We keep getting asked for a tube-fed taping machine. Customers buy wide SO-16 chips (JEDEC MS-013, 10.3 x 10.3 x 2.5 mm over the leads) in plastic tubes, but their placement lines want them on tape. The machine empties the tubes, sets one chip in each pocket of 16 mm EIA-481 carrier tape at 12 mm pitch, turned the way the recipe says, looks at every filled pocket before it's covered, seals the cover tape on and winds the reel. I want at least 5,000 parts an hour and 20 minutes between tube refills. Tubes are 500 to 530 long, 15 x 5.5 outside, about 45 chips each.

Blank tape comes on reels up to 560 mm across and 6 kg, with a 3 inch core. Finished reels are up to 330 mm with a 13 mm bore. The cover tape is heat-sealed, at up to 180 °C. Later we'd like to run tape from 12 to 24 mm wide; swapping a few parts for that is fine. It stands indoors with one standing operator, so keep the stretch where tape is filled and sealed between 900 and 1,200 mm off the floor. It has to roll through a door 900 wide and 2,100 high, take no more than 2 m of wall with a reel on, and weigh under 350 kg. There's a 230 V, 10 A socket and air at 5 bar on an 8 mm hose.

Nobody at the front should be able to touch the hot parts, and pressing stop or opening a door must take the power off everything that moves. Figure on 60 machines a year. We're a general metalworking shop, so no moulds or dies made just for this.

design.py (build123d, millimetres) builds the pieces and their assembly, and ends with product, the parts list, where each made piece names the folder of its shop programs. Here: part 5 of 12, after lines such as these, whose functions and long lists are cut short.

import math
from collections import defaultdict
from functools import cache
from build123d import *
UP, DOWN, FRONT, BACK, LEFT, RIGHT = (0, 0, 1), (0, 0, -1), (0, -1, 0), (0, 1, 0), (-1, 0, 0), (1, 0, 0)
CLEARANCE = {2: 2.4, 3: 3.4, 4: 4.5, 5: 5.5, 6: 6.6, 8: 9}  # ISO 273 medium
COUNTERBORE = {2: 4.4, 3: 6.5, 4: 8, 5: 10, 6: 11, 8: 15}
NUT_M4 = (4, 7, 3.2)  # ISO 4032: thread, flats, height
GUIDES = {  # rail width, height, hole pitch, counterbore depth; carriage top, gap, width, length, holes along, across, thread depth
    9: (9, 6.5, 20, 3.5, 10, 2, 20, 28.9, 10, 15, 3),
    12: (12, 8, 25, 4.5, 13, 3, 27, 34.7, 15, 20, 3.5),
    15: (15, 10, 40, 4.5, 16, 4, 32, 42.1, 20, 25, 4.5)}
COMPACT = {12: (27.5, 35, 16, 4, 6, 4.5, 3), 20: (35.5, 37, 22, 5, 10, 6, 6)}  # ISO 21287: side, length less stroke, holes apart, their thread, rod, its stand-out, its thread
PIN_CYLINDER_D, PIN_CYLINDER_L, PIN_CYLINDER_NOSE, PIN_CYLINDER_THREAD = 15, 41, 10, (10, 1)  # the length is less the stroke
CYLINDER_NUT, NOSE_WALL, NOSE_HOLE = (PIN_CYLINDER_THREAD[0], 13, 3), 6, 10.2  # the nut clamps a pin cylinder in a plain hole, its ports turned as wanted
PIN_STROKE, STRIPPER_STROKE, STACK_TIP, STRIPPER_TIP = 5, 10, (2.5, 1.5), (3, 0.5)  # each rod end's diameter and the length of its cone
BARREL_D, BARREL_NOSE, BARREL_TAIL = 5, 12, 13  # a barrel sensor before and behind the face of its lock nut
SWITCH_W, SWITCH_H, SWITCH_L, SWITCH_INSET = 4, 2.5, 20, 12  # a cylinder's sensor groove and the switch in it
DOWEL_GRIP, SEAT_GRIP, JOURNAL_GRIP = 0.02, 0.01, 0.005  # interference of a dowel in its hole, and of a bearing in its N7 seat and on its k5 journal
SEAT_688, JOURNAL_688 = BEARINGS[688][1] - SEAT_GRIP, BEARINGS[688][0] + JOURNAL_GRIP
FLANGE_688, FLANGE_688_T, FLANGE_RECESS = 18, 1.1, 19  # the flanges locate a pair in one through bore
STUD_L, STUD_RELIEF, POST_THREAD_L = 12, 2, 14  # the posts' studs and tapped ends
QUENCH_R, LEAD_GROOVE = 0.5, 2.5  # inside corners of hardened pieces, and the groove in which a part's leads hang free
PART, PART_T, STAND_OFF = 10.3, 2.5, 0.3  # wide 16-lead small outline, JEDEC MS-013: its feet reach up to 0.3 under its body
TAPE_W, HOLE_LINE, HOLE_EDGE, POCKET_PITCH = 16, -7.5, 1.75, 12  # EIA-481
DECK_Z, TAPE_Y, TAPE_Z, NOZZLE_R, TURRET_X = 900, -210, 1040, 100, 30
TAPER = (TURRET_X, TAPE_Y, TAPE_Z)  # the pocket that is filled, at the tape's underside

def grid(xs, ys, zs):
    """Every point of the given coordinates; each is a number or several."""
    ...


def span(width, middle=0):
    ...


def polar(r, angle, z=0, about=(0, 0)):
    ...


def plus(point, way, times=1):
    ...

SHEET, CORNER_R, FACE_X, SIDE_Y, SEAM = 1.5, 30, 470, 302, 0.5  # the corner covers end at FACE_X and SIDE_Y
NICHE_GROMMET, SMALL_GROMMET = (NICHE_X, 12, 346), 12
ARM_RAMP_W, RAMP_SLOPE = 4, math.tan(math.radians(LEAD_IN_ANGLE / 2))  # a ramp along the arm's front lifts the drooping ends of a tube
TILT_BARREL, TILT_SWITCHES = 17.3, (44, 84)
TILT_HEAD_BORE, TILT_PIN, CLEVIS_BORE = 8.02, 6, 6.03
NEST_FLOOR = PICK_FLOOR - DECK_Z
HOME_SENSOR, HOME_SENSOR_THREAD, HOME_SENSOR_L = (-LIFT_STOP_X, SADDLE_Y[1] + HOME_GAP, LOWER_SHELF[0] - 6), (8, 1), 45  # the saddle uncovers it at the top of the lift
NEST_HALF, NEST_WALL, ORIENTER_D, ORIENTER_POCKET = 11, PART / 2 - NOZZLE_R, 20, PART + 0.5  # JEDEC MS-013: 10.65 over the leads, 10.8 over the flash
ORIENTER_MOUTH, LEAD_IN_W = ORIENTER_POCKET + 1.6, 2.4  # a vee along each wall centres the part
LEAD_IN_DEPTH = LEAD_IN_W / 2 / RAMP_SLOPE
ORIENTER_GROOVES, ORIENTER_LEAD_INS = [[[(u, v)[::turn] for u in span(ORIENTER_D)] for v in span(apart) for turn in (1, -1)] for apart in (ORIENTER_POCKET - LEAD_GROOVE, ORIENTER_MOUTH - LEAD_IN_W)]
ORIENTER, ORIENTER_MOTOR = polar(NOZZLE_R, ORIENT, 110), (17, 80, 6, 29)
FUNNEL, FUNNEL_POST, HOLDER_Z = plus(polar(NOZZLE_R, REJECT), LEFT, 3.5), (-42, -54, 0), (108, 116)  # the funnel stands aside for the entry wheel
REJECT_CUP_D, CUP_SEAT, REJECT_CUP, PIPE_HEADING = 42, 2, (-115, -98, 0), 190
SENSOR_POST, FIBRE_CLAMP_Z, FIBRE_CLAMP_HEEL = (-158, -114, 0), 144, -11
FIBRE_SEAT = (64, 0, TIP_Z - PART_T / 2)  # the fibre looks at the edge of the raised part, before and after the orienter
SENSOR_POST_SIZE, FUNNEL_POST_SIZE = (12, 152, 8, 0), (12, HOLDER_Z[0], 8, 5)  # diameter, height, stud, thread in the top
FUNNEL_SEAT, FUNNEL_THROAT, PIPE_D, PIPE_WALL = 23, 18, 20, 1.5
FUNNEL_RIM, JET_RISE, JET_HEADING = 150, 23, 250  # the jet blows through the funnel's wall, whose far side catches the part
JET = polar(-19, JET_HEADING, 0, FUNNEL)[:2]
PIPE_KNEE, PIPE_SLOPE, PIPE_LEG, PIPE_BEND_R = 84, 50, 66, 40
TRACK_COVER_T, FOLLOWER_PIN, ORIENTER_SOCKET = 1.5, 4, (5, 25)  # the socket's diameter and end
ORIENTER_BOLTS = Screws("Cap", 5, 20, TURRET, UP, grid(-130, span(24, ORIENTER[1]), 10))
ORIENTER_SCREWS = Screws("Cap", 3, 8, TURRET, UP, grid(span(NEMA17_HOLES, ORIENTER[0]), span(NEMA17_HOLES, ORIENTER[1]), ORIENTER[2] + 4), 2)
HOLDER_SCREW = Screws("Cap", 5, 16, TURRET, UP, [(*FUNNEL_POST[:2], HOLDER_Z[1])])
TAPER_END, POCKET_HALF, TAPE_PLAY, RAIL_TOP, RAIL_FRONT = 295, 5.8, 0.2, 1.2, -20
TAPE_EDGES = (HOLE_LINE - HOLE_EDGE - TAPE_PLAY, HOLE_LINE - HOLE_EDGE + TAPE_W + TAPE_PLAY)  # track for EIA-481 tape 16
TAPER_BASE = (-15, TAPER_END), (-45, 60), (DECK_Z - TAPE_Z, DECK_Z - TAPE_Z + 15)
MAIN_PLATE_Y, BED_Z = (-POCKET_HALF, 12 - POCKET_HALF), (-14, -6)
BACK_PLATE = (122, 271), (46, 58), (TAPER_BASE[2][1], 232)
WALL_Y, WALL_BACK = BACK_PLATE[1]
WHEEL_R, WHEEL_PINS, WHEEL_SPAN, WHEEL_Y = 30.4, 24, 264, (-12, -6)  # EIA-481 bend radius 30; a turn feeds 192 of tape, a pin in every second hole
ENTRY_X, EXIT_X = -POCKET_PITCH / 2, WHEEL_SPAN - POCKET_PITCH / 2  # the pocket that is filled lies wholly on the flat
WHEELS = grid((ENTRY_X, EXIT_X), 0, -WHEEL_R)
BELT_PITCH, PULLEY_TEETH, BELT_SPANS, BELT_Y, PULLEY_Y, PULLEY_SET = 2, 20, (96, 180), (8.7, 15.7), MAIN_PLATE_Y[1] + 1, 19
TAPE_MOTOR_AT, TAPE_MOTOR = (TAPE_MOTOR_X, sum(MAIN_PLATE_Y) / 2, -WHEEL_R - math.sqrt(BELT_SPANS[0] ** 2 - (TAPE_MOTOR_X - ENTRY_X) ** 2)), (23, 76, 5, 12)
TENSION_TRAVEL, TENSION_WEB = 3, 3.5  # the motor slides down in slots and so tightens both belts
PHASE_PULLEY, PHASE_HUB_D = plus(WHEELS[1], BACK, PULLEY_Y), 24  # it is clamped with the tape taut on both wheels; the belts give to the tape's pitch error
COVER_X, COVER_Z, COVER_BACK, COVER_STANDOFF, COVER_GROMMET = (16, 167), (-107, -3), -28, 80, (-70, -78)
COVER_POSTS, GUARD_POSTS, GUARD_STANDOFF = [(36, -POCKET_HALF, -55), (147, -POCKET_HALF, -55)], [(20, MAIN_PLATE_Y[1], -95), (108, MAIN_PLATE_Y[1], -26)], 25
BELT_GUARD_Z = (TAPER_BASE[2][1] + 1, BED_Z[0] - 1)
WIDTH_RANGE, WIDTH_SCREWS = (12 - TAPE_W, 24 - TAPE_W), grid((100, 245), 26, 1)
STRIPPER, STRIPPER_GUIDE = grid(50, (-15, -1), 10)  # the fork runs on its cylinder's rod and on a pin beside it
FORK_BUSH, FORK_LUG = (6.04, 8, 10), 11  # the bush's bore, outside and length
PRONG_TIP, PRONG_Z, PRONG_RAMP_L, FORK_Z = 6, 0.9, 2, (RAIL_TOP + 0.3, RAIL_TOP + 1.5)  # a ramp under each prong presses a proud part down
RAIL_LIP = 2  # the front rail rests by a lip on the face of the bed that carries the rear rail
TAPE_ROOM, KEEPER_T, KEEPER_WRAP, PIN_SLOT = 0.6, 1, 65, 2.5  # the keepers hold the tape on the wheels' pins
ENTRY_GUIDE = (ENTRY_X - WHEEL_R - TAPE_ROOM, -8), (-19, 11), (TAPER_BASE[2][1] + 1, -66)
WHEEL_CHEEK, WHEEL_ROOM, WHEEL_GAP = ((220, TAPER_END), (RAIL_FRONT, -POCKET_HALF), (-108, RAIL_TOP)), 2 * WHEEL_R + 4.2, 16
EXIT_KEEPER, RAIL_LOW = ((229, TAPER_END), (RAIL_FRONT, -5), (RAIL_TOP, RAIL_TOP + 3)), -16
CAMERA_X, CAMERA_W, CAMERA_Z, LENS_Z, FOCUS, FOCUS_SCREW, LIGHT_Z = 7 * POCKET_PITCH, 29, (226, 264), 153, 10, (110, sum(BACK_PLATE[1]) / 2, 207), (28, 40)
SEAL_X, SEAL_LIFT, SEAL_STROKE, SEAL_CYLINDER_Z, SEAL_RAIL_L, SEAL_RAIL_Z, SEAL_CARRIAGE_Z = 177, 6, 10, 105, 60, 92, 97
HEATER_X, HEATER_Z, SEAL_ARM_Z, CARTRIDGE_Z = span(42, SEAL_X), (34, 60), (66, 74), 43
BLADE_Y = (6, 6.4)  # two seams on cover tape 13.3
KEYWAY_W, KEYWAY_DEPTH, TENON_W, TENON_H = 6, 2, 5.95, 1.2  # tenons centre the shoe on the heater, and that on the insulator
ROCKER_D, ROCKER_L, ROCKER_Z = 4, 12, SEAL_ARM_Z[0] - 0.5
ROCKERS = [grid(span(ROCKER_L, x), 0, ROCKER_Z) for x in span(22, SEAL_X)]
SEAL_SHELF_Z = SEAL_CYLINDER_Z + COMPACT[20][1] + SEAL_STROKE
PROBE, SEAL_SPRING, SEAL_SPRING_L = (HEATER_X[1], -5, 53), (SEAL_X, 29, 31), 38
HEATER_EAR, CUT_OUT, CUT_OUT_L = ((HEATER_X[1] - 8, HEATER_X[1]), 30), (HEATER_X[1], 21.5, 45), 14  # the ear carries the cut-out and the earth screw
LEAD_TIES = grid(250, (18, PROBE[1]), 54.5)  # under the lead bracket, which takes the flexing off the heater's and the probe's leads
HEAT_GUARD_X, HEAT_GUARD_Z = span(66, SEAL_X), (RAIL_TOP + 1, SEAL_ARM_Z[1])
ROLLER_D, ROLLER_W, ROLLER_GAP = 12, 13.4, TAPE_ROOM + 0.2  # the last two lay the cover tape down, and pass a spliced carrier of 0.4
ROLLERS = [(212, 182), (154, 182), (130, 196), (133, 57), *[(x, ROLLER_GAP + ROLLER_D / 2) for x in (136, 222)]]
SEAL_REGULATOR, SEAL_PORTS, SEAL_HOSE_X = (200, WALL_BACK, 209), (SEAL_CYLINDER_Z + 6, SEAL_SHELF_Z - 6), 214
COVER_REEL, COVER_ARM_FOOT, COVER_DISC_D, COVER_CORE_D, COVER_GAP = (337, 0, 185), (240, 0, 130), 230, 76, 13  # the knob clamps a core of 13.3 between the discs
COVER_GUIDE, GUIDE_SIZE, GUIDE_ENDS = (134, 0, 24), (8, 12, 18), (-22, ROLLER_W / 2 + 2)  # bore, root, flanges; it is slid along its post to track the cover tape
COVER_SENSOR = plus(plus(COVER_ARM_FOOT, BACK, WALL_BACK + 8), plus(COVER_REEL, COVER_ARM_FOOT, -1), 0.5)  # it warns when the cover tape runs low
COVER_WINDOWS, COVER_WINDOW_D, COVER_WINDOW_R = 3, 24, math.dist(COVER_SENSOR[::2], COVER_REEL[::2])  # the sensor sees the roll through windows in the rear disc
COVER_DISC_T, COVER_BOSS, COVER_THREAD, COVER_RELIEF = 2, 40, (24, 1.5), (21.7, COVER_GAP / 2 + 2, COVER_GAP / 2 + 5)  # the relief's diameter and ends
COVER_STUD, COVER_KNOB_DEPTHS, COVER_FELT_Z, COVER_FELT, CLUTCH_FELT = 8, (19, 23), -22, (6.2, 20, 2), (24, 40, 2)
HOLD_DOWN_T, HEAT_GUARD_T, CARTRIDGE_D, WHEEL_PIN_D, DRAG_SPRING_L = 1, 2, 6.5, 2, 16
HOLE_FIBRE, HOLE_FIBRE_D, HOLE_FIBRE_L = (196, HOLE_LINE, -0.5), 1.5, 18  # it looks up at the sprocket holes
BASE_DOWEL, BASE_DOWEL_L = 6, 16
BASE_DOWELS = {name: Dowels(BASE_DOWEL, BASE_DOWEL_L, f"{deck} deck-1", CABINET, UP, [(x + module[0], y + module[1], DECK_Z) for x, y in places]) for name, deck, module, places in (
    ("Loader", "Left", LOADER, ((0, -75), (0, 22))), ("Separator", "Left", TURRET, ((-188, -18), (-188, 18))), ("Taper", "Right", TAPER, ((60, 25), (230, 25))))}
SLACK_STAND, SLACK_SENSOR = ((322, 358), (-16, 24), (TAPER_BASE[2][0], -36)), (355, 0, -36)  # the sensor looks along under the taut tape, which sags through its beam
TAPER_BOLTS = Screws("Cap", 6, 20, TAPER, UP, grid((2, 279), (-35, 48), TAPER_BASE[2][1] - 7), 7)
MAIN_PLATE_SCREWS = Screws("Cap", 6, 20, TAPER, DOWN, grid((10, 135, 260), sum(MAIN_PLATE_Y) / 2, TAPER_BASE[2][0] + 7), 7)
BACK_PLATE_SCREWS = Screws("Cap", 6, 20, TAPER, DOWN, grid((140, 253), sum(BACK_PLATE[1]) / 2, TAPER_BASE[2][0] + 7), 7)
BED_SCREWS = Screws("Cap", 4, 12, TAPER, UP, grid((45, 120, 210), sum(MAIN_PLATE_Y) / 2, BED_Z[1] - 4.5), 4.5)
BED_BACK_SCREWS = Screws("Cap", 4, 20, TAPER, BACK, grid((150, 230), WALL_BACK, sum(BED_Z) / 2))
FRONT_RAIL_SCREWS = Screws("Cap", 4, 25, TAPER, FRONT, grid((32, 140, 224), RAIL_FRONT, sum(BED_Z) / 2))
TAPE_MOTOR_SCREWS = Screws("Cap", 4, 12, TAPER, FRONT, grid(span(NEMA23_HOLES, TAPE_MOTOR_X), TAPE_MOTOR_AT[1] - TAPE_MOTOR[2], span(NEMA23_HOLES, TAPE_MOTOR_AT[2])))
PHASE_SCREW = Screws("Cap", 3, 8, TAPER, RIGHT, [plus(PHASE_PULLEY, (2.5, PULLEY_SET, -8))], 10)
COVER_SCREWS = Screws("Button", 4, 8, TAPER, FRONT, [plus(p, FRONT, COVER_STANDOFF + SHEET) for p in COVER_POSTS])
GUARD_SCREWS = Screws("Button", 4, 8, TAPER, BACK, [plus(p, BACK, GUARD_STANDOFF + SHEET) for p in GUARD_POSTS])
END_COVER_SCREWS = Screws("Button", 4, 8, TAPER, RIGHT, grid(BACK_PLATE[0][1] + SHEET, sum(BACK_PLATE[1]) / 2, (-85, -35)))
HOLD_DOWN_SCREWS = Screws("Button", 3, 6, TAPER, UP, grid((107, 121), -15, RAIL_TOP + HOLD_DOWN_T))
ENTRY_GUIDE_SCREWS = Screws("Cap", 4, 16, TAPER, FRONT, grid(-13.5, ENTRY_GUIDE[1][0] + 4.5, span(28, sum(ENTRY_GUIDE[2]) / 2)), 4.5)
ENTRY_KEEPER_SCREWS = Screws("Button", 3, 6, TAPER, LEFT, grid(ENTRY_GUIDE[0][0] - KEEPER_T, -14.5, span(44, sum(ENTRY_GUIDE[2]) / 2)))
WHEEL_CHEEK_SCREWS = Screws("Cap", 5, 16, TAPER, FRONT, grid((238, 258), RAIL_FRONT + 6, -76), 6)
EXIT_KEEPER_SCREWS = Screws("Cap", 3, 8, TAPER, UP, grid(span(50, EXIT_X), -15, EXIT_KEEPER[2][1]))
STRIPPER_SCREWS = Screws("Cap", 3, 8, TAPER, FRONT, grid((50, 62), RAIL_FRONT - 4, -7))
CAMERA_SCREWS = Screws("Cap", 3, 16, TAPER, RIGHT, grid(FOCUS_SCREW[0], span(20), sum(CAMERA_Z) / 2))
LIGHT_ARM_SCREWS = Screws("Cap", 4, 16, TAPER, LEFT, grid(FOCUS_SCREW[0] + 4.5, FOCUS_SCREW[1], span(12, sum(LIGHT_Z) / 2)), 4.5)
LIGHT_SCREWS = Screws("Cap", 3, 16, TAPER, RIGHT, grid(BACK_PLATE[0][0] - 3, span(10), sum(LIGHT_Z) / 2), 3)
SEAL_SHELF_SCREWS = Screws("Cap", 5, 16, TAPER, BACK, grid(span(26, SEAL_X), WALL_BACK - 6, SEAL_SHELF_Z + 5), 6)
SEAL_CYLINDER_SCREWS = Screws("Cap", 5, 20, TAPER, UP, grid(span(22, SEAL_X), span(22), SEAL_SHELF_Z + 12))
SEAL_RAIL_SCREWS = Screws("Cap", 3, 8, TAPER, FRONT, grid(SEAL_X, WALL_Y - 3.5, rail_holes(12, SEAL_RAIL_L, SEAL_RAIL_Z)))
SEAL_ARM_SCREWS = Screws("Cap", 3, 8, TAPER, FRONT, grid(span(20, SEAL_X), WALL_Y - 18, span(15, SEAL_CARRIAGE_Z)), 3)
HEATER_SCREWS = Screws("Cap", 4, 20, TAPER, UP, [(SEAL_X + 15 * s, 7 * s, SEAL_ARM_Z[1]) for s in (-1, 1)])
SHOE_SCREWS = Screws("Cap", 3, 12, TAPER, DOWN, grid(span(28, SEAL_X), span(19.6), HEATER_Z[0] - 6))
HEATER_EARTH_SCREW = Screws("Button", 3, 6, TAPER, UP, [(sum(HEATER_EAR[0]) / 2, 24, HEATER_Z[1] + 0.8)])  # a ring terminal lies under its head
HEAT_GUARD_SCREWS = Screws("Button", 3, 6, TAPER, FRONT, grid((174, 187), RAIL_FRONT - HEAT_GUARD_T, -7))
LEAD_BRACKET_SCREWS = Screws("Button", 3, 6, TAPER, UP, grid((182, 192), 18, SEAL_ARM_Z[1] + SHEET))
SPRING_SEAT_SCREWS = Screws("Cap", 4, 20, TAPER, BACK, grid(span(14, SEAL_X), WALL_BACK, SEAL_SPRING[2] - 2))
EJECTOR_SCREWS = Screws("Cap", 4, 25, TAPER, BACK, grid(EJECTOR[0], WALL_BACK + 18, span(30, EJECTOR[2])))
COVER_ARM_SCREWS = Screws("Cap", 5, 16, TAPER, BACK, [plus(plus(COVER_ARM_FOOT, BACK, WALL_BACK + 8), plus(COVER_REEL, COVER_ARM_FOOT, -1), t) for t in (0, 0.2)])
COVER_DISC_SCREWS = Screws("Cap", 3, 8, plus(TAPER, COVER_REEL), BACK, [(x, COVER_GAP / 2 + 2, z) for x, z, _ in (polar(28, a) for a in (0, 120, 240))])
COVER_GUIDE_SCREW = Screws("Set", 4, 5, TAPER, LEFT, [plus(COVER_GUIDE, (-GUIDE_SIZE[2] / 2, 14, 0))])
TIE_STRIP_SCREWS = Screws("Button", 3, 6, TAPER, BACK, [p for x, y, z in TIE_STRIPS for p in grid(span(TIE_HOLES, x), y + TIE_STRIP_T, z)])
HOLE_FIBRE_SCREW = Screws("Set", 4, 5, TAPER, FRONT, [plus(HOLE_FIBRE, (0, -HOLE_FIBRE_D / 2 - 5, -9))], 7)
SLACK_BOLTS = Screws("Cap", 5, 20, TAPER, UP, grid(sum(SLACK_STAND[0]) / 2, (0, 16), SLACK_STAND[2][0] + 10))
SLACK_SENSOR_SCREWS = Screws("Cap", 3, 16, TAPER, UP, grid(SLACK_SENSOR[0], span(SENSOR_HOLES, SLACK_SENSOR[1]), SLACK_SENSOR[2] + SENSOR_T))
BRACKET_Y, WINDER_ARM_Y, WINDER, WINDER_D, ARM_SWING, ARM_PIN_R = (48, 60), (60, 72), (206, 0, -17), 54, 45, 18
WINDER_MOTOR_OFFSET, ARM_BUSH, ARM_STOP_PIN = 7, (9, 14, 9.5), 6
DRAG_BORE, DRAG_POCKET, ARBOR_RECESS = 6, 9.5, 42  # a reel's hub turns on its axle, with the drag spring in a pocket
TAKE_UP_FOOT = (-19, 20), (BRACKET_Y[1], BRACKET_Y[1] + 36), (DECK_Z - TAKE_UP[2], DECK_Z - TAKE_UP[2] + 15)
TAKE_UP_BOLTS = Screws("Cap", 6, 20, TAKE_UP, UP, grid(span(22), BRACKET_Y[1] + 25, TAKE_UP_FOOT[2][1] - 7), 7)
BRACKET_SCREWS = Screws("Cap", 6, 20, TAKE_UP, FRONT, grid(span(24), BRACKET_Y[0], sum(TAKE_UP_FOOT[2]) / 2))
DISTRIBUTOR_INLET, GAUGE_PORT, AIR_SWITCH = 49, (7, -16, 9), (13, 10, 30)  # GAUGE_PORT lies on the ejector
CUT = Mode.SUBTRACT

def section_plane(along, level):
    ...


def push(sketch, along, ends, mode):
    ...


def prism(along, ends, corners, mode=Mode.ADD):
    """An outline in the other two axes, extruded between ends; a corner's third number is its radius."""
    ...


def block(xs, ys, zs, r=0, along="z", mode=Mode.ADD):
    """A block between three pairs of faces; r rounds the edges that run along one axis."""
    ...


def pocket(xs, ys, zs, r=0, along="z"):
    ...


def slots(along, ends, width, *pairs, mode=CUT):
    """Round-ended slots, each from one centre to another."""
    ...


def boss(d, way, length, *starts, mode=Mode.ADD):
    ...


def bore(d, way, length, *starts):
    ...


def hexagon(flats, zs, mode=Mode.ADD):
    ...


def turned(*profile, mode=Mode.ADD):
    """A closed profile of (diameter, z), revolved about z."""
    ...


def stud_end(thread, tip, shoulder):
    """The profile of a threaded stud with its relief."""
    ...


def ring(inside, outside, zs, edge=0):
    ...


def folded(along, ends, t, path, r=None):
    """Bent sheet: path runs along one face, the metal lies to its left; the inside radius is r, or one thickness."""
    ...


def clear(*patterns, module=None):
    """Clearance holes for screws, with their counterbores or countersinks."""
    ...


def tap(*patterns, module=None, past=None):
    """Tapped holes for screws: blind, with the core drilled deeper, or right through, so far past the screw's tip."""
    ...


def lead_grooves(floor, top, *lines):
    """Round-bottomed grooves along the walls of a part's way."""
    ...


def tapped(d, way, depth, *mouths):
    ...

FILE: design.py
@cache
def make_shoulder_screw(length):
    with BuildPart() as screw:
        turned((0, -7), (4, -7), (4, 0), (4.96, 0), (4.96, length), (9, length), (9, length + 1), (0, length + 1))
        hexagon(2.5, (length - 2, length + 1), CUT)
    return screw.part


def make_orienter_stand():
    x, y, z = ORIENTER
    with BuildPart() as stand:
        prism("y", span(42, y), [(-138, 0), (-110, 0), (-110, z), (x + 22, z), (x + 22, z + 6), (-120, z + 6), (-120, 10), (-138, 10)])
        bore(22.1, UP, 6, ORIENTER)
        clear(ORIENTER_BOLTS, ORIENTER_SCREWS)
    return stand.part


def make_orienter_nest():
    floor, (socket, end) = NEST_FLOOR - ORIENTER[2], ORIENTER_SOCKET
    with BuildPart() as nest:
        turned((socket, 10), (ORIENTER_D, 10), (ORIENTER_D, floor + 2), (0, floor + 2), (0, end + 0.9), (socket, end))
        pocket(*[span(ORIENTER_POCKET - LEAD_GROOVE)] * 2, (floor, floor + 2))
        lead_grooves(floor, floor + 2, *ORIENTER_GROOVES)
        for along in "xy":
            for v in span(ORIENTER_MOUTH - LEAD_IN_W):
                prism(along, span(ORIENTER_D), [(v - LEAD_IN_W / 2, floor + 2), (v, floor + 2 - LEAD_IN_DEPTH), (v + LEAD_IN_W / 2, floor + 2)], CUT)
        bore(4, RIGHT, 10, (0, 0, 16))
    return nest.part


@cache
def make_stud_post(d, height, stud, thread):
    with BuildPart() as post:
        turned(*stud_end(stud, -STUD_L, 0), (d, 0), (d, height - 0.5), (d - 1, height), (0, height))
        for x in span(d):
            pocket(span(2, x), span(d), (8, 18))  # spanner flats
        if thread:
            tapped(thread, DOWN, 2 * thread, (0, 0, height))
    return post.part


def make_funnel_holder():
    with BuildPart() as holder:
        slots("z", HOLDER_Z, 29, (FUNNEL[:2], FUNNEL_POST[:2]), mode=Mode.ADD)
        bore(FUNNEL_SEAT, UP, HOLDER_Z[1], FUNNEL)
        bore(5, UP, HOLDER_Z[1], (*JET, 0))
        clear(HOLDER_SCREW)
    return holder.part


def make_funnel():
    (low, seat), spigot, socket = HOLDER_Z, FUNNEL_SEAT + 0.04, PIPE_D + 0.1
    with BuildPart() as funnel:
        turned((socket, low - 2), (22.5, low - 2), (spigot, low), (spigot, seat), (26, seat), (29, seat + 14), (29, FUNNEL_RIM), (26, FUNNEL_RIM), (26, seat + 17), (FUNNEL_THROAT, seat + 2), (FUNNEL_THROAT, seat), (socket, seat))
        bore(5, LEFT, 15, (0, 0, seat + JET_RISE))
    return funnel.part


def make_reject_pipe():
    with BuildPart() as pipe:
        with BuildLine(Plane.XZ) as path:
            FilletPolyline((0, HOLDER_Z[1]), (0, PIPE_KNEE), polar(PIPE_LEG, PIPE_SLOPE - 90, 0, (0, PIPE_KNEE))[:2], radius=PIPE_BEND_R)
        with BuildSketch(Plane.XY.offset(HOLDER_Z[1])):
            Circle(PIPE_D / 2)
            Circle(PIPE_D / 2 - PIPE_WALL, mode=CUT)
        sweep(path=path.wire())
    return pipe.part


def make_reject_cup():
    with BuildPart() as cup:
        turned((0, 0), (REJECT_CUP_D, 0), (REJECT_CUP_D, 30), (REJECT_CUP_D - 3, 30), (REJECT_CUP_D - 3, 1.5), (0, 1.5))
    return cup.part


def make_air_jet():
    with BuildPart() as jet:
        turned((0, -14), (3, -14), (3, -8), (5, -8), (5, 0), (7, 0), (7, 4), (4, 4), (4, 26), (0, 26))
        boss(2.5, RIGHT, 4, (0, 0, JET_RISE))
        bore(1.5, UP, 38, (0, 0, -14))
        bore(1, RIGHT, 4, (0, 0, JET_RISE))
    return jet.part


def make_fibre_clamp():
    (ear, _, eye), (low, top) = FIBRE_SEAT, span(12, FIBRE_CLAMP_Z)
    half = [(FIBRE_CLAMP_HEEL, 10, 2), (10, 10), (16, 5, 6), (ear + 8, 5)]
    with BuildPart() as clamp:
        prism("z", (low, top), half + [(x, -y, *r) for x, y, *r in half[::-1]])
        block((ear, ear + 8), span(10), (top, eye + 5))
        bore(SENSOR_POST_SIZE[0] + 0.1, UP, 12, (0, 0, low))
        bore(4, LEFT, -FIBRE_CLAMP_HEEL, (0, 0, FIBRE_CLAMP_Z))
        bore(4, RIGHT, 8, FIBRE_SEAT)
    return clamp.part


@cache
def make_cylinder_switch():
    """Lies on the groove's floor, x = 0; its lead leaves along +x."""
    with BuildPart() as switch:
        block((0, SWITCH_H), span(SWITCH_W), (0, SWITCH_L))
        bore(1.5, LEFT, 1, (SWITCH_H, 0, SWITCH_L - 3))  # its clamp screw
    return switch.part


@cache
def make_band_switch():
    with BuildPart() as switch:
        block(span(6), (TILT_BARREL / 2, TILT_BARREL / 2 + 6), span(SWITCH_L), 1)
    return switch.part


def make_switch_band():
    """Runs round the barrel and over the switch's two outer corners."""
    r, corner = TILT_BARREL / 2, Vector(2, TILT_BARREL / 2 + 5)
    leaves = math.degrees(math.atan2(corner.Y, corner.X) - math.acos((r - 1) / corner.length))
    flank = [polar(r, leaves)[:2], polar(1, leaves, 0, (corner.X, corner.Y))[:2], (corner.X, corner.Y + 1)]
    with BuildPart() as band:
        with BuildSketch():
            with BuildLine():
                CenterArc((0, 0), r, -90, 90 + leaves)
                Line(*flank[:2])
                RadiusArc(*flank[1:], -1)
                Line(flank[2], (0, corner.Y + 1))
                mirror(about=Plane.YZ)
            inside = make_face()
            offset(amount=0.3)
            add(inside, mode=CUT)
        extrude(amount=3, both=True)
    return band.part


def make_home_sensor():
    with BuildPart() as sensor:
        turned((0, 0), (HOME_SENSOR_THREAD[0], 0), (HOME_SENSOR_THREAD[0], 40), (6, 40), (5, HOME_SENSOR_L), (0, HOME_SENSOR_L))
    return sensor.part


@cache
def make_barrel_sensor():
    with BuildPart() as sensor:
        turned((0, -BARREL_NOSE), (BARREL_D, -BARREL_NOSE), (BARREL_D, 8), (4, 8), (3.5, BARREL_TAIL), (0, BARREL_TAIL))
        hexagon(8, (0, 2.5))
    return sensor.part


def make_fibre_head():
    with BuildPart() as head:
        turned((0, -12), (3, -12), (4, -8), (4, 20), (0, 20))
        hexagon(7, (-3, 0))
    return head.part


# ---------------------------------------------------------------- Tape track and its drive
def make_taper_base():
    """It slides on its dowels, to bring the pockets of each width of tape under the nozzle."""
    low, top = TAPER_BASE[2]
    shifts = lambda points: [[(x, y + move / 2) for move in WIDTH_RANGE] for x, y, _ in points]
    with BuildPart() as base:
        block(*TAPER_BASE, 2)
        slots("z", (low, low + BASE_DOWEL_L / 2 + 2), BASE_DOWEL + 0.04, *shifts([plus(p, TAPER, -1) for p in BASE_DOWELS["Taper"].seats]))
        slots("z", (low, top), CLEARANCE[TAPER_BOLTS.d], *shifts(TAPER_BOLTS.seats))
        slots("z", (top - TAPER_BOLTS.sink, top), COUNTERBORE[TAPER_BOLTS.d], *shifts(TAPER_BOLTS.seats))
        clear(MAIN_PLATE_SCREWS, BACK_PLATE_SCREWS)
    return base.part


def make_main_plate():
    (front, back), (x, y, z) = MAIN_PLATE_Y, TAPE_MOTOR_AT
    with BuildPart() as plate:
        prism("y", MAIN_PLATE_Y, [(-20, TAPER_BASE[2][1]), (TAPER_END, TAPER_BASE[2][1]), (TAPER_END, BED_Z[0]), (-20, BED_Z[0], 10)])
        for way, face in ((BACK, front), (FRONT, back)):
            bore(FLANGE_RECESS, way, FLANGE_688_T, *[plus(p, BACK, face) for p in WHEELS])
        bore(SEAT_688, BACK, back - front, *[plus(p, BACK, front) for p in WHEELS])
        pocket(span(59, x), (front, y), span(59 + TENSION_TRAVEL, z), 4, "y")
        bore(39 + TENSION_TRAVEL, BACK, 6, TAPE_MOTOR_AT)
        for ys, width, length in (((y, back), CLEARANCE[4], TENSION_TRAVEL), ((y + TENSION_WEB, back), NUT_M4[1] + 0.2, TENSION_TRAVEL + 4)):  # screws, and the nuts behind them
            slots("y", ys, width, *[[(u, w) for w in span(length, v)] for u, _, v in TAPE_MOTOR_SCREWS.seats])
        tapped(4, BACK, 12, *COVER_POSTS)
        tapped(4, FRONT, 12, *GUARD_POSTS)
        tap(MAIN_PLATE_SCREWS, BED_SCREWS)
        tap(ENTRY_GUIDE_SCREWS, WHEEL_CHEEK_SCREWS, past=6)
    return plate.part


def make_bed():
    with BuildPart() as bed:
        block((ENTRY_X, TAPER_END), (-POCKET_HALF, WALL_Y), BED_Z)
        bore(4, DOWN, 20, *WIDTH_SCREWS)
        clear(BED_SCREWS)
        tap(BED_BACK_SCREWS, FRONT_RAIL_SCREWS)
    return bed.part


def make_front_tape_rail():
    xs, ys = (ENTRY_X + WHEEL_GAP, EXIT_X - WHEEL_GAP), (RAIL_FRONT, -POCKET_HALF)
    with BuildPart() as rail:
        block(xs, ys, (RAIL_LOW, RAIL_TOP))
        block(xs, (-POCKET_HALF, RAIL_LIP - POCKET_HALF), (BED_Z[1], BED_Z[1] + RAIL_LIP))
        pocket(xs, (TAPE_EDGES[0], 0), (0, RAIL_TOP))
        bore(WHEEL_ROOM, FRONT, -RAIL_FRONT, *WHEELS)
        clear(FRONT_RAIL_SCREWS)
        tap(HOLD_DOWN_SCREWS, STRIPPER_SCREWS, EXIT_KEEPER_SCREWS, HEAT_GUARD_SCREWS)
        tap(HOLE_FIBRE_SCREW, past=4)
        bore(HOLE_FIBRE_SCREW.d, FRONT, HOLE_FIBRE_SCREW.sink, *HOLE_FIBRE_SCREW.seats)
        bore(HOLE_FIBRE_D + 0.2, DOWN, HOLE_FIBRE_L, (*HOLE_FIBRE[:2], 0))
    return rail.part


def make_rear_tape_rail():
    xs, zs = (ENTRY_X, TAPER_END), (BED_Z[1], WIDTH_SCREWS[0][2])
    with BuildPart() as rail:
        block(xs, (POCKET_HALF, 36), zs)
        pocket(xs, (0, TAPE_EDGES[1]), (0, RAIL_TOP))
        pocket((128, 230), (0, 12), (0.2, RAIL_TOP), 3)  # room for the rollers on narrow tape
        pocket((ENTRY_X - 5, 22), (0, 12), (TAPE_ROOM - 0.1, RAIL_TOP), 3)  # and for the stripper's prongs
        pocket(span(18, NOZZLE_R / 2), (0, 36), (-3, RAIL_TOP))  # the next nozzle dips here
        slots("z", zs, 4.05, *[[(x, y - move) for move in WIDTH_RANGE] for x, y, _ in WIDTH_SCREWS])
    return rail.part


def make_entry_guide():
    """It lines the rising tape up with the entry wheel's pins."""
    (face, heel), (_, back), zs = ENTRY_GUIDE
    with BuildPart() as guide:
        block(*ENTRY_GUIDE)
        pocket((-20, heel), (MAIN_PLATE_Y[0], back), zs)
        pocket((face, face + TAPE_ROOM), TAPE_EDGES, zs)  # track for EIA-481 tape 16
        pocket((face, face + TAPE_ROOM + PART_T + 0.8), span(2 * POCKET_HALF), zs)
        clear(ENTRY_GUIDE_SCREWS)
        tap(ENTRY_KEEPER_SCREWS)
    return guide.part


def make_entry_keeper():
    """A strip that closes the guide and follows the wheel, slotted for its pins."""
    ((face, _), ys, (low, _)), r = ENTRY_GUIDE, WHEEL_R + TAPE_ROOM
    knee = (face, r * math.tan(math.radians(KEEPER_WRAP / 2)) - WHEEL_R)
    with BuildPart() as keeper:
        folded("y", ys, KEEPER_T, [(face, low), knee, polar(knee[1] + WHEEL_R + 3, 90 - KEEPER_WRAP, 0, knee)[:2]], r)
        pocket((face - KEEPER_T, 0), span(PIN_SLOT, HOLE_LINE), (-WHEEL_R - 12, 5), 1, "x")
        clear(ENTRY_KEEPER_SCREWS)
    return keeper.part


def make_wheel_cheek():
    """It shrouds the exit wheel and carries the tape's front edge beyond it."""
    (left, right), ys, (low, top) = WHEEL_CHEEK
    horn = EXIT_X + WHEEL_GAP
    with BuildPart() as cheek:
        prism("y", ys, [(left, low, 2), (right, low, 2), (right, top), (horn, top), (horn, RAIL_LOW - 0.5), (left, RAIL_LOW - 0.5)])
        bore(WHEEL_ROOM, FRONT, -RAIL_FRONT, WHEELS[1])
        pocket((left, right), (TAPE_EDGES[0], 0), (0, top))
        clear(WHEEL_CHEEK_SCREWS)
        tap(EXIT_KEEPER_SCREWS)
    return cheek.part


def make_exit_keeper():
    (left, right), (_, back), (low, top) = EXIT_KEEPER
    with BuildPart() as keeper:
        block(*EXIT_KEEPER)
        prism("y", (TAPE_EDGES[0] + TAPE_PLAY, back), [(left, low), (left + 4, TAPE_ROOM), (right, TAPE_ROOM), (right, low)])
        slots("z", (0, top), PIN_SLOT, [(x, HOLE_LINE) for x in span(20, EXIT_X)])
        clear(EXIT_KEEPER_SCREWS)
    return keeper.part


@cache
def make_pin_wheel():
    """In one piece with its shaft; z runs to the back."""
    front, back = WHEEL_Y
    end = PULLEY_Y + 23
    with BuildPart() as wheel:
        turned((0, front - 2), (12, front - 2), (14, front), (2 * WHEEL_R, front), (2 * WHEEL_R, back), (10.5, back), (10.5, -POCKET_HALF), (JOURNAL_688, -POCKET_HALF),
               (JOURNAL_688, MAIN_PLATE_Y[1]), (7.98, PULLEY_Y), (7.98, end - 0.5), (7, end), (0, end))
        bore(10, UP, back - front, *[polar(17, 60 * k, front) for k in range(6)])
        for a in range(0, 360, 360 // WHEEL_PINS):
            bore(WHEEL_PIN_D, polar(1, a), 6, polar(WHEEL_R - 5, a, HOLE_LINE))
        pocket((3.5, 4), span(8), span(6, PULLEY_Y + PULLEY_SET))
    return wheel.part


@cache
def make_wheel_pin():
    with BuildPart() as pin:  # for EIA-481 holes of 1.5
        turned((0, -4), (1.7, -4), (WHEEL_PIN_D + DOWEL_GRIP, -3.6), (WHEEL_PIN_D + DOWEL_GRIP, -0.1), (1.42, -0.1), (1.42, 0.5), (0.6, 1.6), (0, 1.6))  # EIA-481 sprocket hole 1.5
    return pin.part


@cache
def make_pulley():
    with BuildPart() as pulley:
        turned((8, 0), (18, 0), (18, 1), (12.22, 1), (12.22, 15), (18, 15), (18, 23), (8, 23))
        bore(1.32, UP, 14, *[polar(6, 360 * k / PULLEY_TEETH, 1) for k in range(PULLEY_TEETH)])
        bore(4, RIGHT, 9, (0, 0, PULLEY_SET))
    return pulley.part


def make_phase_pulley():
    """A screw draws its slit hub shut."""
    with BuildPart() as pulley:
        turned((8, 0), (18, 0), (18, 1), (12.22, 1), (12.22, 15), (PHASE_HUB_D, 15), (PHASE_HUB_D, 23), (8, 23))
        bore(1.32, UP, 14, *[polar(6, 360 * k / PULLEY_TEETH, 1) for k in range(PULLEY_TEETH)])
        pocket((0, PHASE_HUB_D), span(1), (15, 23))
        bore(PHASE_SCREW.d, BACK, PHASE_HUB_D, (8, 0, PULLEY_SET))
        bore(CLEARANCE[PHASE_SCREW.d], FRONT, PHASE_HUB_D, (8, 0, PULLEY_SET))
        bore(6, FRONT, PHASE_HUB_D, (8, -2.5, PULLEY_SET))
    return pulley.part


def make_belt(centres, heading):
    """Round two like pulleys on the x axis; heading puts its teeth in step with theirs."""
    r, half = PULLEY_TEETH * BELT_PITCH / (2 * math.pi), centres + PULLEY_TEETH * BELT_PITCH / 2

    def point(s, h):
        lower, s = divmod(s % (2 * half), half)
        x, y = (s, r + h) if s < centres else polar(r + h, 90 - math.degrees((s - centres) / r), 0, (centres, 0))[:2]
        return (centres - x, -y) if lower else (x, y)

    teeth = [r * math.radians(heading) + k * BELT_PITCH for k in range(round(2 * half / BELT_PITCH))]
    with BuildPart() as belt:
        slots("z", (0, 6), 2 * r + 0.75, ((0, 0), (centres, 0)), mode=Mode.ADD)
        prism("z", (0, 6), [point(s + along, h) for s in teeth for along, h in ((-0.6, -0.25), (-0.3, -0.95), (0.3, -0.95), (0.6, -0.25))], CUT)
    return belt.part


@cache
def make_standoff(d, flats, length):
    with BuildPart() as standoff:
        hexagon(flats, (0, length))
        boss(d, DOWN, 2 * d, (0, 0, 0))
        bore(d, DOWN, 2 * d, (0, 0, length))
    return standoff.part


def make_motor_cover():
    (x0, x1), (low, top), face, gap = COVER_X, COVER_Z, COVER_SCREWS.seats[0][1], 2 * SHEET + 0.5
    with BuildPart() as cover:
        folded("z", (low, top - gap), SHEET, [(x0, COVER_BACK), (x0, face), (x1, face), (x1, COVER_BACK)])
        folded("x", (x0 + gap, x1 - gap), SHEET, [(COVER_BACK, top), (face, top), (face, low)])
        bore(SMALL_GROMMET, RIGHT, SHEET, (x0, *COVER_GROMMET))
        slots("x", (x0, x0 + SHEET), 4, *[((-73, z), (-44, z)) for z in range(-51, -17, 11)])
        slots("y", (face, face + SHEET), 3, [((x0 + x1) / 2, top - drop) for drop in (14, 42)])
        clear(COVER_SCREWS)
    return cover.part


def make_belt_guard():
    """It ends at the back plate, which shields the rest of the belts."""
    face, left, right = GUARD_SCREWS.seats[0][1], ENTRY_X - 13, BACK_PLATE[0][0] - SEAM - SHEET
    with BuildPart() as guard:
        folded("z", BELT_GUARD_Z, SHEET, [(right, WALL_Y), (right, face), (left, face), (left, MAIN_PLATE_Y[1] + SEAM)])
        clear(GUARD_SCREWS)
    return guard.part


def make_belt_end_cover():
    with BuildPart() as cover:
        block((BACK_PLATE[0][1], BACK_PLATE[0][1] + SHEET), (MAIN_PLATE_Y[1] + SEAM, WALL_BACK), BELT_GUARD_Z, 2, "x")
        clear(END_COVER_SCREWS)
    return cover.part


def make_hold_down():
    zs = (RAIL_TOP, RAIL_TOP + HOLD_DOWN_T)
    with BuildPart() as plate:
        block((STRIPPER[0] + 2, 128), (RAIL_FRONT, 4), zs, 1)
        pocket(span(POCKET_PITCH + 2, CAMERA_X), (-6.5, 8), zs, 1)  # the camera's window
        clear(HOLD_DOWN_SCREWS)
    return plate.part


def make_stripper_bracket():
    x, y, z = STRIPPER
    with BuildPart() as bracket:
        block((x - NOSE_WALL, x), (RAIL_FRONT - 4, y + 8), (RAIL_TOP, z + 8))
        block((x - NOSE_WALL, x), (y + 8, STRIPPER_GUIDE[1] + 6), span(12, z))
        block((x - NOSE_WALL, x + 18), (RAIL_FRONT - 4, RAIL_FRONT), (-12, 2))
        bore(NOSE_HOLE, LEFT, NOSE_WALL, STRIPPER)
        bore(TILT_PIN - DOWEL_GRIP, LEFT, NOSE_WALL, STRIPPER_GUIDE)
        clear(STRIPPER_SCREWS)
    return bracket.part


def make_stripper_fork():
    """Run out, its prongs lie on both sides of the nozzle and keep the part flat in its pocket."""
    heel, tip, (low, top) = STRIPPER[0] - PIN_CYLINDER_NOSE - 1, PRONG_TIP, FORK_Z
    face, lug, (near, far) = heel - 6, heel - 6 + FORK_BUSH[2], span(FORK_LUG, STRIPPER_GUIDE[1])
    with BuildPart() as fork:
        prism("z", FORK_Z, [(face, RAIL_FRONT), (face, far), (tip, far), (tip, -far), (20, -far, 3), (30, RAIL_FRONT)])
        prism("z", (low, STRIPPER[2] + FORK_LUG / 2), [(face, RAIL_FRONT), (heel, RAIL_FRONT), (heel, near, 2), (lug, near), (lug, far), (face, far)])
        block((tip, 18), (-far, far), (PRONG_Z, low))
        prism("y", (-far, far), [(tip, PRONG_Z), (tip + PRONG_RAMP_L, PRONG_Z), (tip, PRONG_Z + PRONG_RAMP_L * RAMP_SLOPE)], CUT)
        slots("z", (0, top), 5, ((0, 0), (STRIPPER_STROKE + 0.5, 0)))
        bore(3, LEFT, 20, STRIPPER)
        bore(FORK_BUSH[1] - DOWEL_GRIP, LEFT, 20, STRIPPER_GUIDE)
    return fork.part


def make_cable_gland(thread, d, height, cable):
    with BuildPart() as gland:
        turned((cable, -12), (thread, -12), (thread, height - 20), (d, height - 20), (d, height - 6), (d - 8, height), (cable, height))
        for zs in ((0, 5), (height - 18, height - 9)):
            hexagon(d, zs)
        bore(cable, UP, height, (0, 0, 0))
    return gland.part


def make_slack_stand():
    (x0, x1), (y0, y1), (z0, z1) = SLACK_STAND
    with BuildPart() as stand:
        block(*SLACK_STAND)
        pocket((x0 + 6, x1 - 6), (y0 + 6, y1), (z0 + 10, z1 + 10), 5, "y")
        clear(SLACK_BOLTS)
        tap(SLACK_SENSOR_SCREWS)
    return stand.part

# ---------------------------------------------------------------- Camera, sealer and cover tape
def make_back_plate():
    with BuildPart() as plate:
        block(*BACK_PLATE)
        bore(5, BACK, 12, *[(x, WALL_Y, z) for x, z in (*ROLLERS, COVER_GUIDE[::2])])
        bore(20.5, FRONT, 12, SEAL_REGULATOR)
        bore(12, BACK, 12, *grid(SEAL_HOSE_X, WALL_Y, SEAL_PORTS))
        bore(3, FRONT, 24, *TIE_STRIP_SCREWS.seats)
        tapped(6, RIGHT, 26, FOCUS_SCREW)
        clear(BED_BACK_SCREWS, SEAL_SHELF_SCREWS, SPRING_SEAT_SCREWS)
        tap(BACK_PLATE_SCREWS, LIGHT_ARM_SCREWS, END_COVER_SCREWS)
        tap(SEAL_RAIL_SCREWS, EJECTOR_SCREWS, COVER_ARM_SCREWS, past=8)
    return plate.part


def make_camera_arm():
    (x, y, z), edge = FOCUS_SCREW, BACK_PLATE[0][0]
    zs = (z - 20, CAMERA_Z[1] - 12)
    with BuildPart() as arm:
        block((x, edge + 3), span(20, y), zs)
        pocket((edge, edge + 3), span(12.1, y), zs)
        prism("z", (CAMERA_Z[0] + 8, zs[1]), [(CAMERA_X + CAMERA_W / 2, -14), (x, -14), (x, y - 10), (x + 1, y + 10), (CAMERA_X + CAMERA_W / 2, y + 10)])
        slots("x", (x, edge), 6.05, [(y, v) for v in span(2 * FOCUS, z)])
        clear(CAMERA_SCREWS)
    return arm.part


def make_camera():
    with BuildPart() as camera:
        block(span(CAMERA_W, CAMERA_X), span(CAMERA_W), CAMERA_Z, 2)
        bore(25.4, UP, 5, (CAMERA_X, 0, CAMERA_Z[0]))  # C-mount
        boss(7, FRONT, 4, (CAMERA_X, -CAMERA_W / 2, CAMERA_Z[0] + 8))  # the mount's lock screw
        tap(CAMERA_SCREWS, past=1)
    return camera.part


def make_lens():
    length = CAMERA_Z[0] - LENS_Z
    rings = [p for z in (12, 32) for p in ((28, z), (30, z), (30, z + 10), (28, z + 10))]
    with BuildPart() as lens:
        turned((0, 3), (24, 3), (25, 0), (28, 0), *rings, (28, length), (25.4, length), (25.4, length + 4), (0, length + 4))
    return lens.part


def make_light_arm():
    low, top = LIGHT_Z
    with BuildPart() as arm:
        prism("x", (FOCUS_SCREW[0], BACK_PLATE[0][0]), [(-10, low), (34, low, 4), (42, low - 6), (WALL_BACK, low - 6), (WALL_BACK, top + 6), (42, top + 6), (34, top, 4), (-10, top)])
        clear(LIGHT_ARM_SCREWS, LIGHT_SCREWS)
    return arm.part


def make_ring_light():
    low, top = LIGHT_Z
    with BuildPart() as light:
        turned((34, low), (44, low), (44, top), (22, top), (22, top - 4))
        block((14, FOCUS_SCREW[0] - CAMERA_X), span(18), LIGHT_Z)
        tap(LIGHT_SCREWS, module=plus(TAPER, RIGHT, CAMERA_X), past=1)
    return light.part


def make_seal_shelf():
    with BuildPart() as shelf:
        block(span(40, SEAL_X), (-19, WALL_Y), (SEAL_SHELF_Z, SEAL_SHELF_Z + 12))
        clear(SEAL_CYLINDER_SCREWS)
        tap(SEAL_SHELF_SCREWS)
    return shelf.part


def make_floating_joint():
    height = SEAL_CYLINDER_Z - COMPACT[20][5] - SEAL_ARM_Z[1]
    with BuildPart() as part:
        turned((0, -7), (6, -7), (6, 0), (19, 0), (19, 14), (15, 17), (6, 17), (6, height + 10), (0, height + 10))
        hexagon(10, (height - 4, height))
    return part.part


def make_seal_arm():
    (low, top), face = SEAL_ARM_Z, WALL_Y - GUIDES[12][4]
    with BuildPart() as arm:
        prism("x", span(40, SEAL_X), [(-16, low), (face + 3, low), (face + 3, top), (face, top), (face, SEAL_CARRIAGE_Z + 14), (face - 8, SEAL_CARRIAGE_Z + 14), (face - 8, top), (-16, top)])
        bore(6, UP, top - low, (SEAL_X, 0, low))
        bore(ROCKER_D, RIGHT, 40, (SEAL_X - 20, 0, ROCKER_Z))
        bore(8.5, UP, SEAL_SPRING_L, SEAL_SPRING)
        clear(SEAL_ARM_SCREWS, HEATER_SCREWS)
        tap(LEAD_BRACKET_SCREWS, past=4)
    return arm.part


def make_insulator():
    with BuildPart() as plate:
        block(span(40, SEAL_X), span(26), (HEATER_Z[1], ROCKER_Z), 2)
        block(span(40, SEAL_X), span(TENON_W), (HEATER_Z[1] - TENON_H, HEATER_Z[1]))
        with BuildSketch(Plane.XY.offset(ROCKER_Z)) as seats:
            with Locations(*[((p[0] + q[0]) / 2, 0) for p, q in ROCKERS]):
                SlotCenterToCenter(ROCKER_L, ROCKER_D)
            split(bisect_by=Plane.XZ)
        revolve(seats.sketch, Axis((0, 0, ROCKER_Z), RIGHT), mode=CUT)
        clear(HEATER_SCREWS)
    return plate.part


def make_heater_block():
    (left, right), ((ear, _), tip) = HEATER_X, HEATER_EAR
    with BuildPart() as heater:
        prism("z", HEATER_Z, [(left, -13), (right, -13), (right, tip), (ear, tip), (ear, 13, 3), (left, 13)])
        block(HEATER_X, span(TENON_W), (HEATER_Z[0] - TENON_H, HEATER_Z[0]))
        pocket(HEATER_X, span(KEYWAY_W), (HEATER_Z[1] - KEYWAY_DEPTH, HEATER_Z[1]))
        bore(CARTRIDGE_D, RIGHT, 42, (HEATER_X[0], 0, CARTRIDGE_Z))
        bore(4, BACK, 13, (SEAL_X, 0, CARTRIDGE_Z))
        tapped(6, LEFT, 10, PROBE)
        bore(4, LEFT, right - ear, CUT_OUT)
        tap(HEATER_SCREWS, SHOE_SCREWS, HEATER_EARTH_SCREW)
    return heater.part


def make_seal_shoe():
    low, neck, top, (inner, outer) = SEAL_LIFT, HEATER_Z[0] - 6, HEATER_Z[0], BLADE_Y
    half = [(inner - 1, low + 2, QUENCH_R), (inner - 1, low + 0.6), (inner, low + 0.6, QUENCH_R), (inner, low), (outer, low), (outer, neck, QUENCH_R), (13, neck), (13, top)]
    with BuildPart() as shoe:
        prism("x", span(58, SEAL_X), half + [(-y, *rest) for y, *rest in half[::-1]])
        pocket(span(58, SEAL_X), span(KEYWAY_W), span(2 * KEYWAY_DEPTH, top), QUENCH_R, "x")
        clear(SHOE_SCREWS)
    return shoe.part


def make_probe():
    with BuildPart() as probe:
        turned((0, -8), (6, -8), (6, 0), (4.5, 0), (4.5, 14), (0, 14))
        hexagon(8, (0, 4))
    return probe.part


def make_cut_out():
    """A bimetal disc potted in a ceramic cup, with its stud; no live metal shows."""
    with BuildPart() as switch:
        turned((0, -6), (4, -6), (4, 0), (15, 0), (15, CUT_OUT_L), (0, CUT_OUT_L))
        hexagon(16, (0, 3))
    return switch.part


def make_lead_bracket():
    (x, back, z), (_, front, _), top = *LEAD_TIES, SEAL_ARM_Z[1]
    with BuildPart() as bracket:
        folded("y", (front - 5, back + 6), SHEET, [(SEAL_X, top), (x - 32, top), (x - 12, z), (x + 6, z)])
        pocket((SEAL_X - 5, HEATER_X[1] + 4), (front - 10, back - 6), (z, top + SHEET), 3)
        pocket(span(6, x), (front + 4, back - 5), (z, top), 1)  # the ties pass here
        clear(LEAD_BRACKET_SCREWS)
    return bracket.part


def make_heat_guard():
    """It stands still on the front rail, and shuts in the front and both ends of the shoe; the leads pass over its right wing."""
    (left, right), (low, top), face = HEAT_GUARD_X, HEAT_GUARD_Z, RAIL_FRONT - HEAT_GUARD_T
    (first, _, z), (last, _, _) = HEAT_GUARD_SCREWS.seats
    with BuildPart() as guard:
        folded("z", HEAT_GUARD_Z, HEAT_GUARD_T, [(left, 13), (left, face), (right, face), (right, 13)])
        pocket((right - 2 * HEAT_GUARD_T - 1, right), (face, 13), (HEATER_Z[0] - 4, top))
        block((first - 5, last + 5), (face, RAIL_FRONT), (z - 5, low))
        clear(HEAT_GUARD_SCREWS)
    return guard.part


def make_spring_seat():
    x, y, z = SEAL_SPRING
    with BuildPart() as seat:
        block(span(24, x), (y - 7, WALL_Y), (z - 7, z + 13))
        boss(13, UP, 26, SEAL_SPRING)  # guides the spring
        bore(8.5, UP, 26, SEAL_SPRING)
        tap(SPRING_SEAT_SCREWS)
    return seat.part


def make_seal_regulator():
    with BuildPart() as regulator:
        block(span(26), span(26), (-30, 0), 3)
        turned((0, 0), (20, 0), (20, 18), (18, 18), (18, 36), (15, 38), (0, 38))
        for x in span(12):
            boss(10, FRONT, 10, (x, -13, -20))
            bore(4, BACK, 11, (x, -23, -20))
    return regulator.part


def make_ejector():
    """Its back lies on z = 0, the vacuum port faces +x."""
    with BuildPart() as ejector:
        block(span(44), span(16), (0, 18), 2)
        boss(14, RIGHT, 12, (22, 0, 9))
        boss(10, LEFT, 12, (-22, 0, 9))
        boss(13, UP, 24, (0, 0, 18))  # silencer
        boss(12, BACK, 8, GAUGE_PORT)
        bore(6, BACK, 14, GAUGE_PORT)
        bore(8, LEFT, 14, (34, 0, 9))
        bore(4, RIGHT, 11, (-34, 0, 9))
        bore(CLEARANCE[4], UP, 18, *grid(span(30), 0, 0))
    return ejector.part


def make_cover_guide():
    """z runs from the tape's middle toward the operator."""
    (inside, root, flange), (back, front), (near, far) = GUIDE_SIZE, GUIDE_ENDS, span(ROLLER_W)
    with BuildPart() as guide:
        ring(inside + 0.02, flange, (back, front), 0.5)
        turned((root, near), (flange, near), (flange, far), (root, far), mode=CUT)
        bore(COVER_GUIDE_SCREW.d, LEFT, flange, (0, 0, -COVER_GUIDE_SCREW.seats[0][1]))
    return guide.part


def make_cover_arm():
    with BuildPart() as arm:
        slots("y", (WALL_BACK, WALL_BACK + 8), 24, (COVER_ARM_FOOT[::2], COVER_REEL[::2]), mode=Mode.ADD)
        bore(COVER_STUD, BACK, 80, COVER_REEL)
        bore(BARREL_D, FRONT, BARREL_NOSE, COVER_SENSOR)
        clear(COVER_ARM_SCREWS)
    return arm.part


def make_cover_axle():
    """z runs from the tape's middle toward the operator."""
    with BuildPart() as axle:
        turned(*stud_end(COVER_STUD, -WALL_BACK - 8, -WALL_BACK), (20, -WALL_BACK), (20, COVER_FELT_Z), (DRAG_BORE - 0.05, COVER_FELT_Z), (DRAG_BORE - 0.05, DRAG_SPRING_L), (0, DRAG_SPRING_L))
        for x in span(20):
            pocket(span(3, x), span(20), (-50, -40))  # spanner flats
        tapped(3, DOWN, 9, (0, 0, DRAG_SPRING_L))
    return axle.part


def make_cover_hub():
    half, heel, thread, (relief, start, end) = COVER_GAP / 2, COVER_FELT_Z + COVER_FELT[2], COVER_THREAD[0], COVER_RELIEF
    with BuildPart() as hub:
        turned((DRAG_BORE, heel), (COVER_BOSS, heel), (COVER_BOSS, -half), (COVER_CORE_D, -half), (COVER_CORE_D, half - 1), (COVER_CORE_D - 2, half), (thread, half),
               (thread, start), (relief, start), (relief, end), (thread, end), (thread, 24), (thread - 2, 25), (DRAG_POCKET, 25), (DRAG_POCKET, 0), (DRAG_BORE, 0))
        tapped(3, UP, 7, *[(x, z, -half) for x, _, z in COVER_DISC_SCREWS.seats])
    return hub.part


def make_cover_disc(screwed):
    with BuildPart() as disc:
        ring((COVER_BOSS if screwed else COVER_THREAD[0]) + 0.2, COVER_DISC_D, (0, COVER_DISC_T))
        if screwed:
            bore(CLEARANCE[3], UP, COVER_DISC_T, *[(x, z, 0) for x, _, z in COVER_DISC_SCREWS.seats])
            bore(COVER_WINDOW_D, UP, COVER_DISC_T, *[polar(COVER_WINDOW_R, 360 * (k + 0.5) / COVER_WINDOWS) for k in range(COVER_WINDOWS)])
    return disc.part


def make_cover_knob():
    (thread, pitch), (tapped_to, drilled_to) = COVER_THREAD, COVER_KNOB_DEPTHS
    with BuildPart() as knob:
        turned((thread, 0), (58, 0), (58, 26), (54, 28), (0, 28), (0, drilled_to), (thread - pitch, drilled_to), (thread - pitch, tapped_to), (thread, tapped_to))
    return knob.part


# ---------------------------------------------------------------- Take-up
def make_take_up_foot():
    with BuildPart() as foot:
        block(*TAKE_UP_FOOT)
        clear(TAKE_UP_BOLTS)
        tap(BRACKET_SCREWS)
    return foot.part


def make_take_up_bracket():
    (x0, x1), _, (low, top) = TAKE_UP_FOOT
    with BuildPart() as bracket:
        prism("y", BRACKET_Y, [(x0, low), (x1, low), (x1, top, 5), (122, -55, 20), (122, 0, 10), (80, 24, 10), (x0, 24, 4)])
        bore(34, BACK, BRACKET_Y[1], (103, 0, -18))
        bore(CLEARANCE[8], BACK, BRACKET_Y[1], (0, 0, 0))
        bore(ARM_BUSH[1] + 0.1, FRONT, 7, (0, BRACKET_Y[1], 0))
        with BuildSketch(section_plane("y", BRACKET_Y[0])) as slot:
            with BuildLine(mode=Mode.PRIVATE) as swing:
                CenterArc((0, 0), ARM_PIN_R, -90, ARM_SWING)
            SlotArc(swing.edge(), ARM_STOP_PIN + 0.1)
        push(slot.sketch, "y", BRACKET_Y, CUT)
        clear(BRACKET_SCREWS)
    return bracket.part
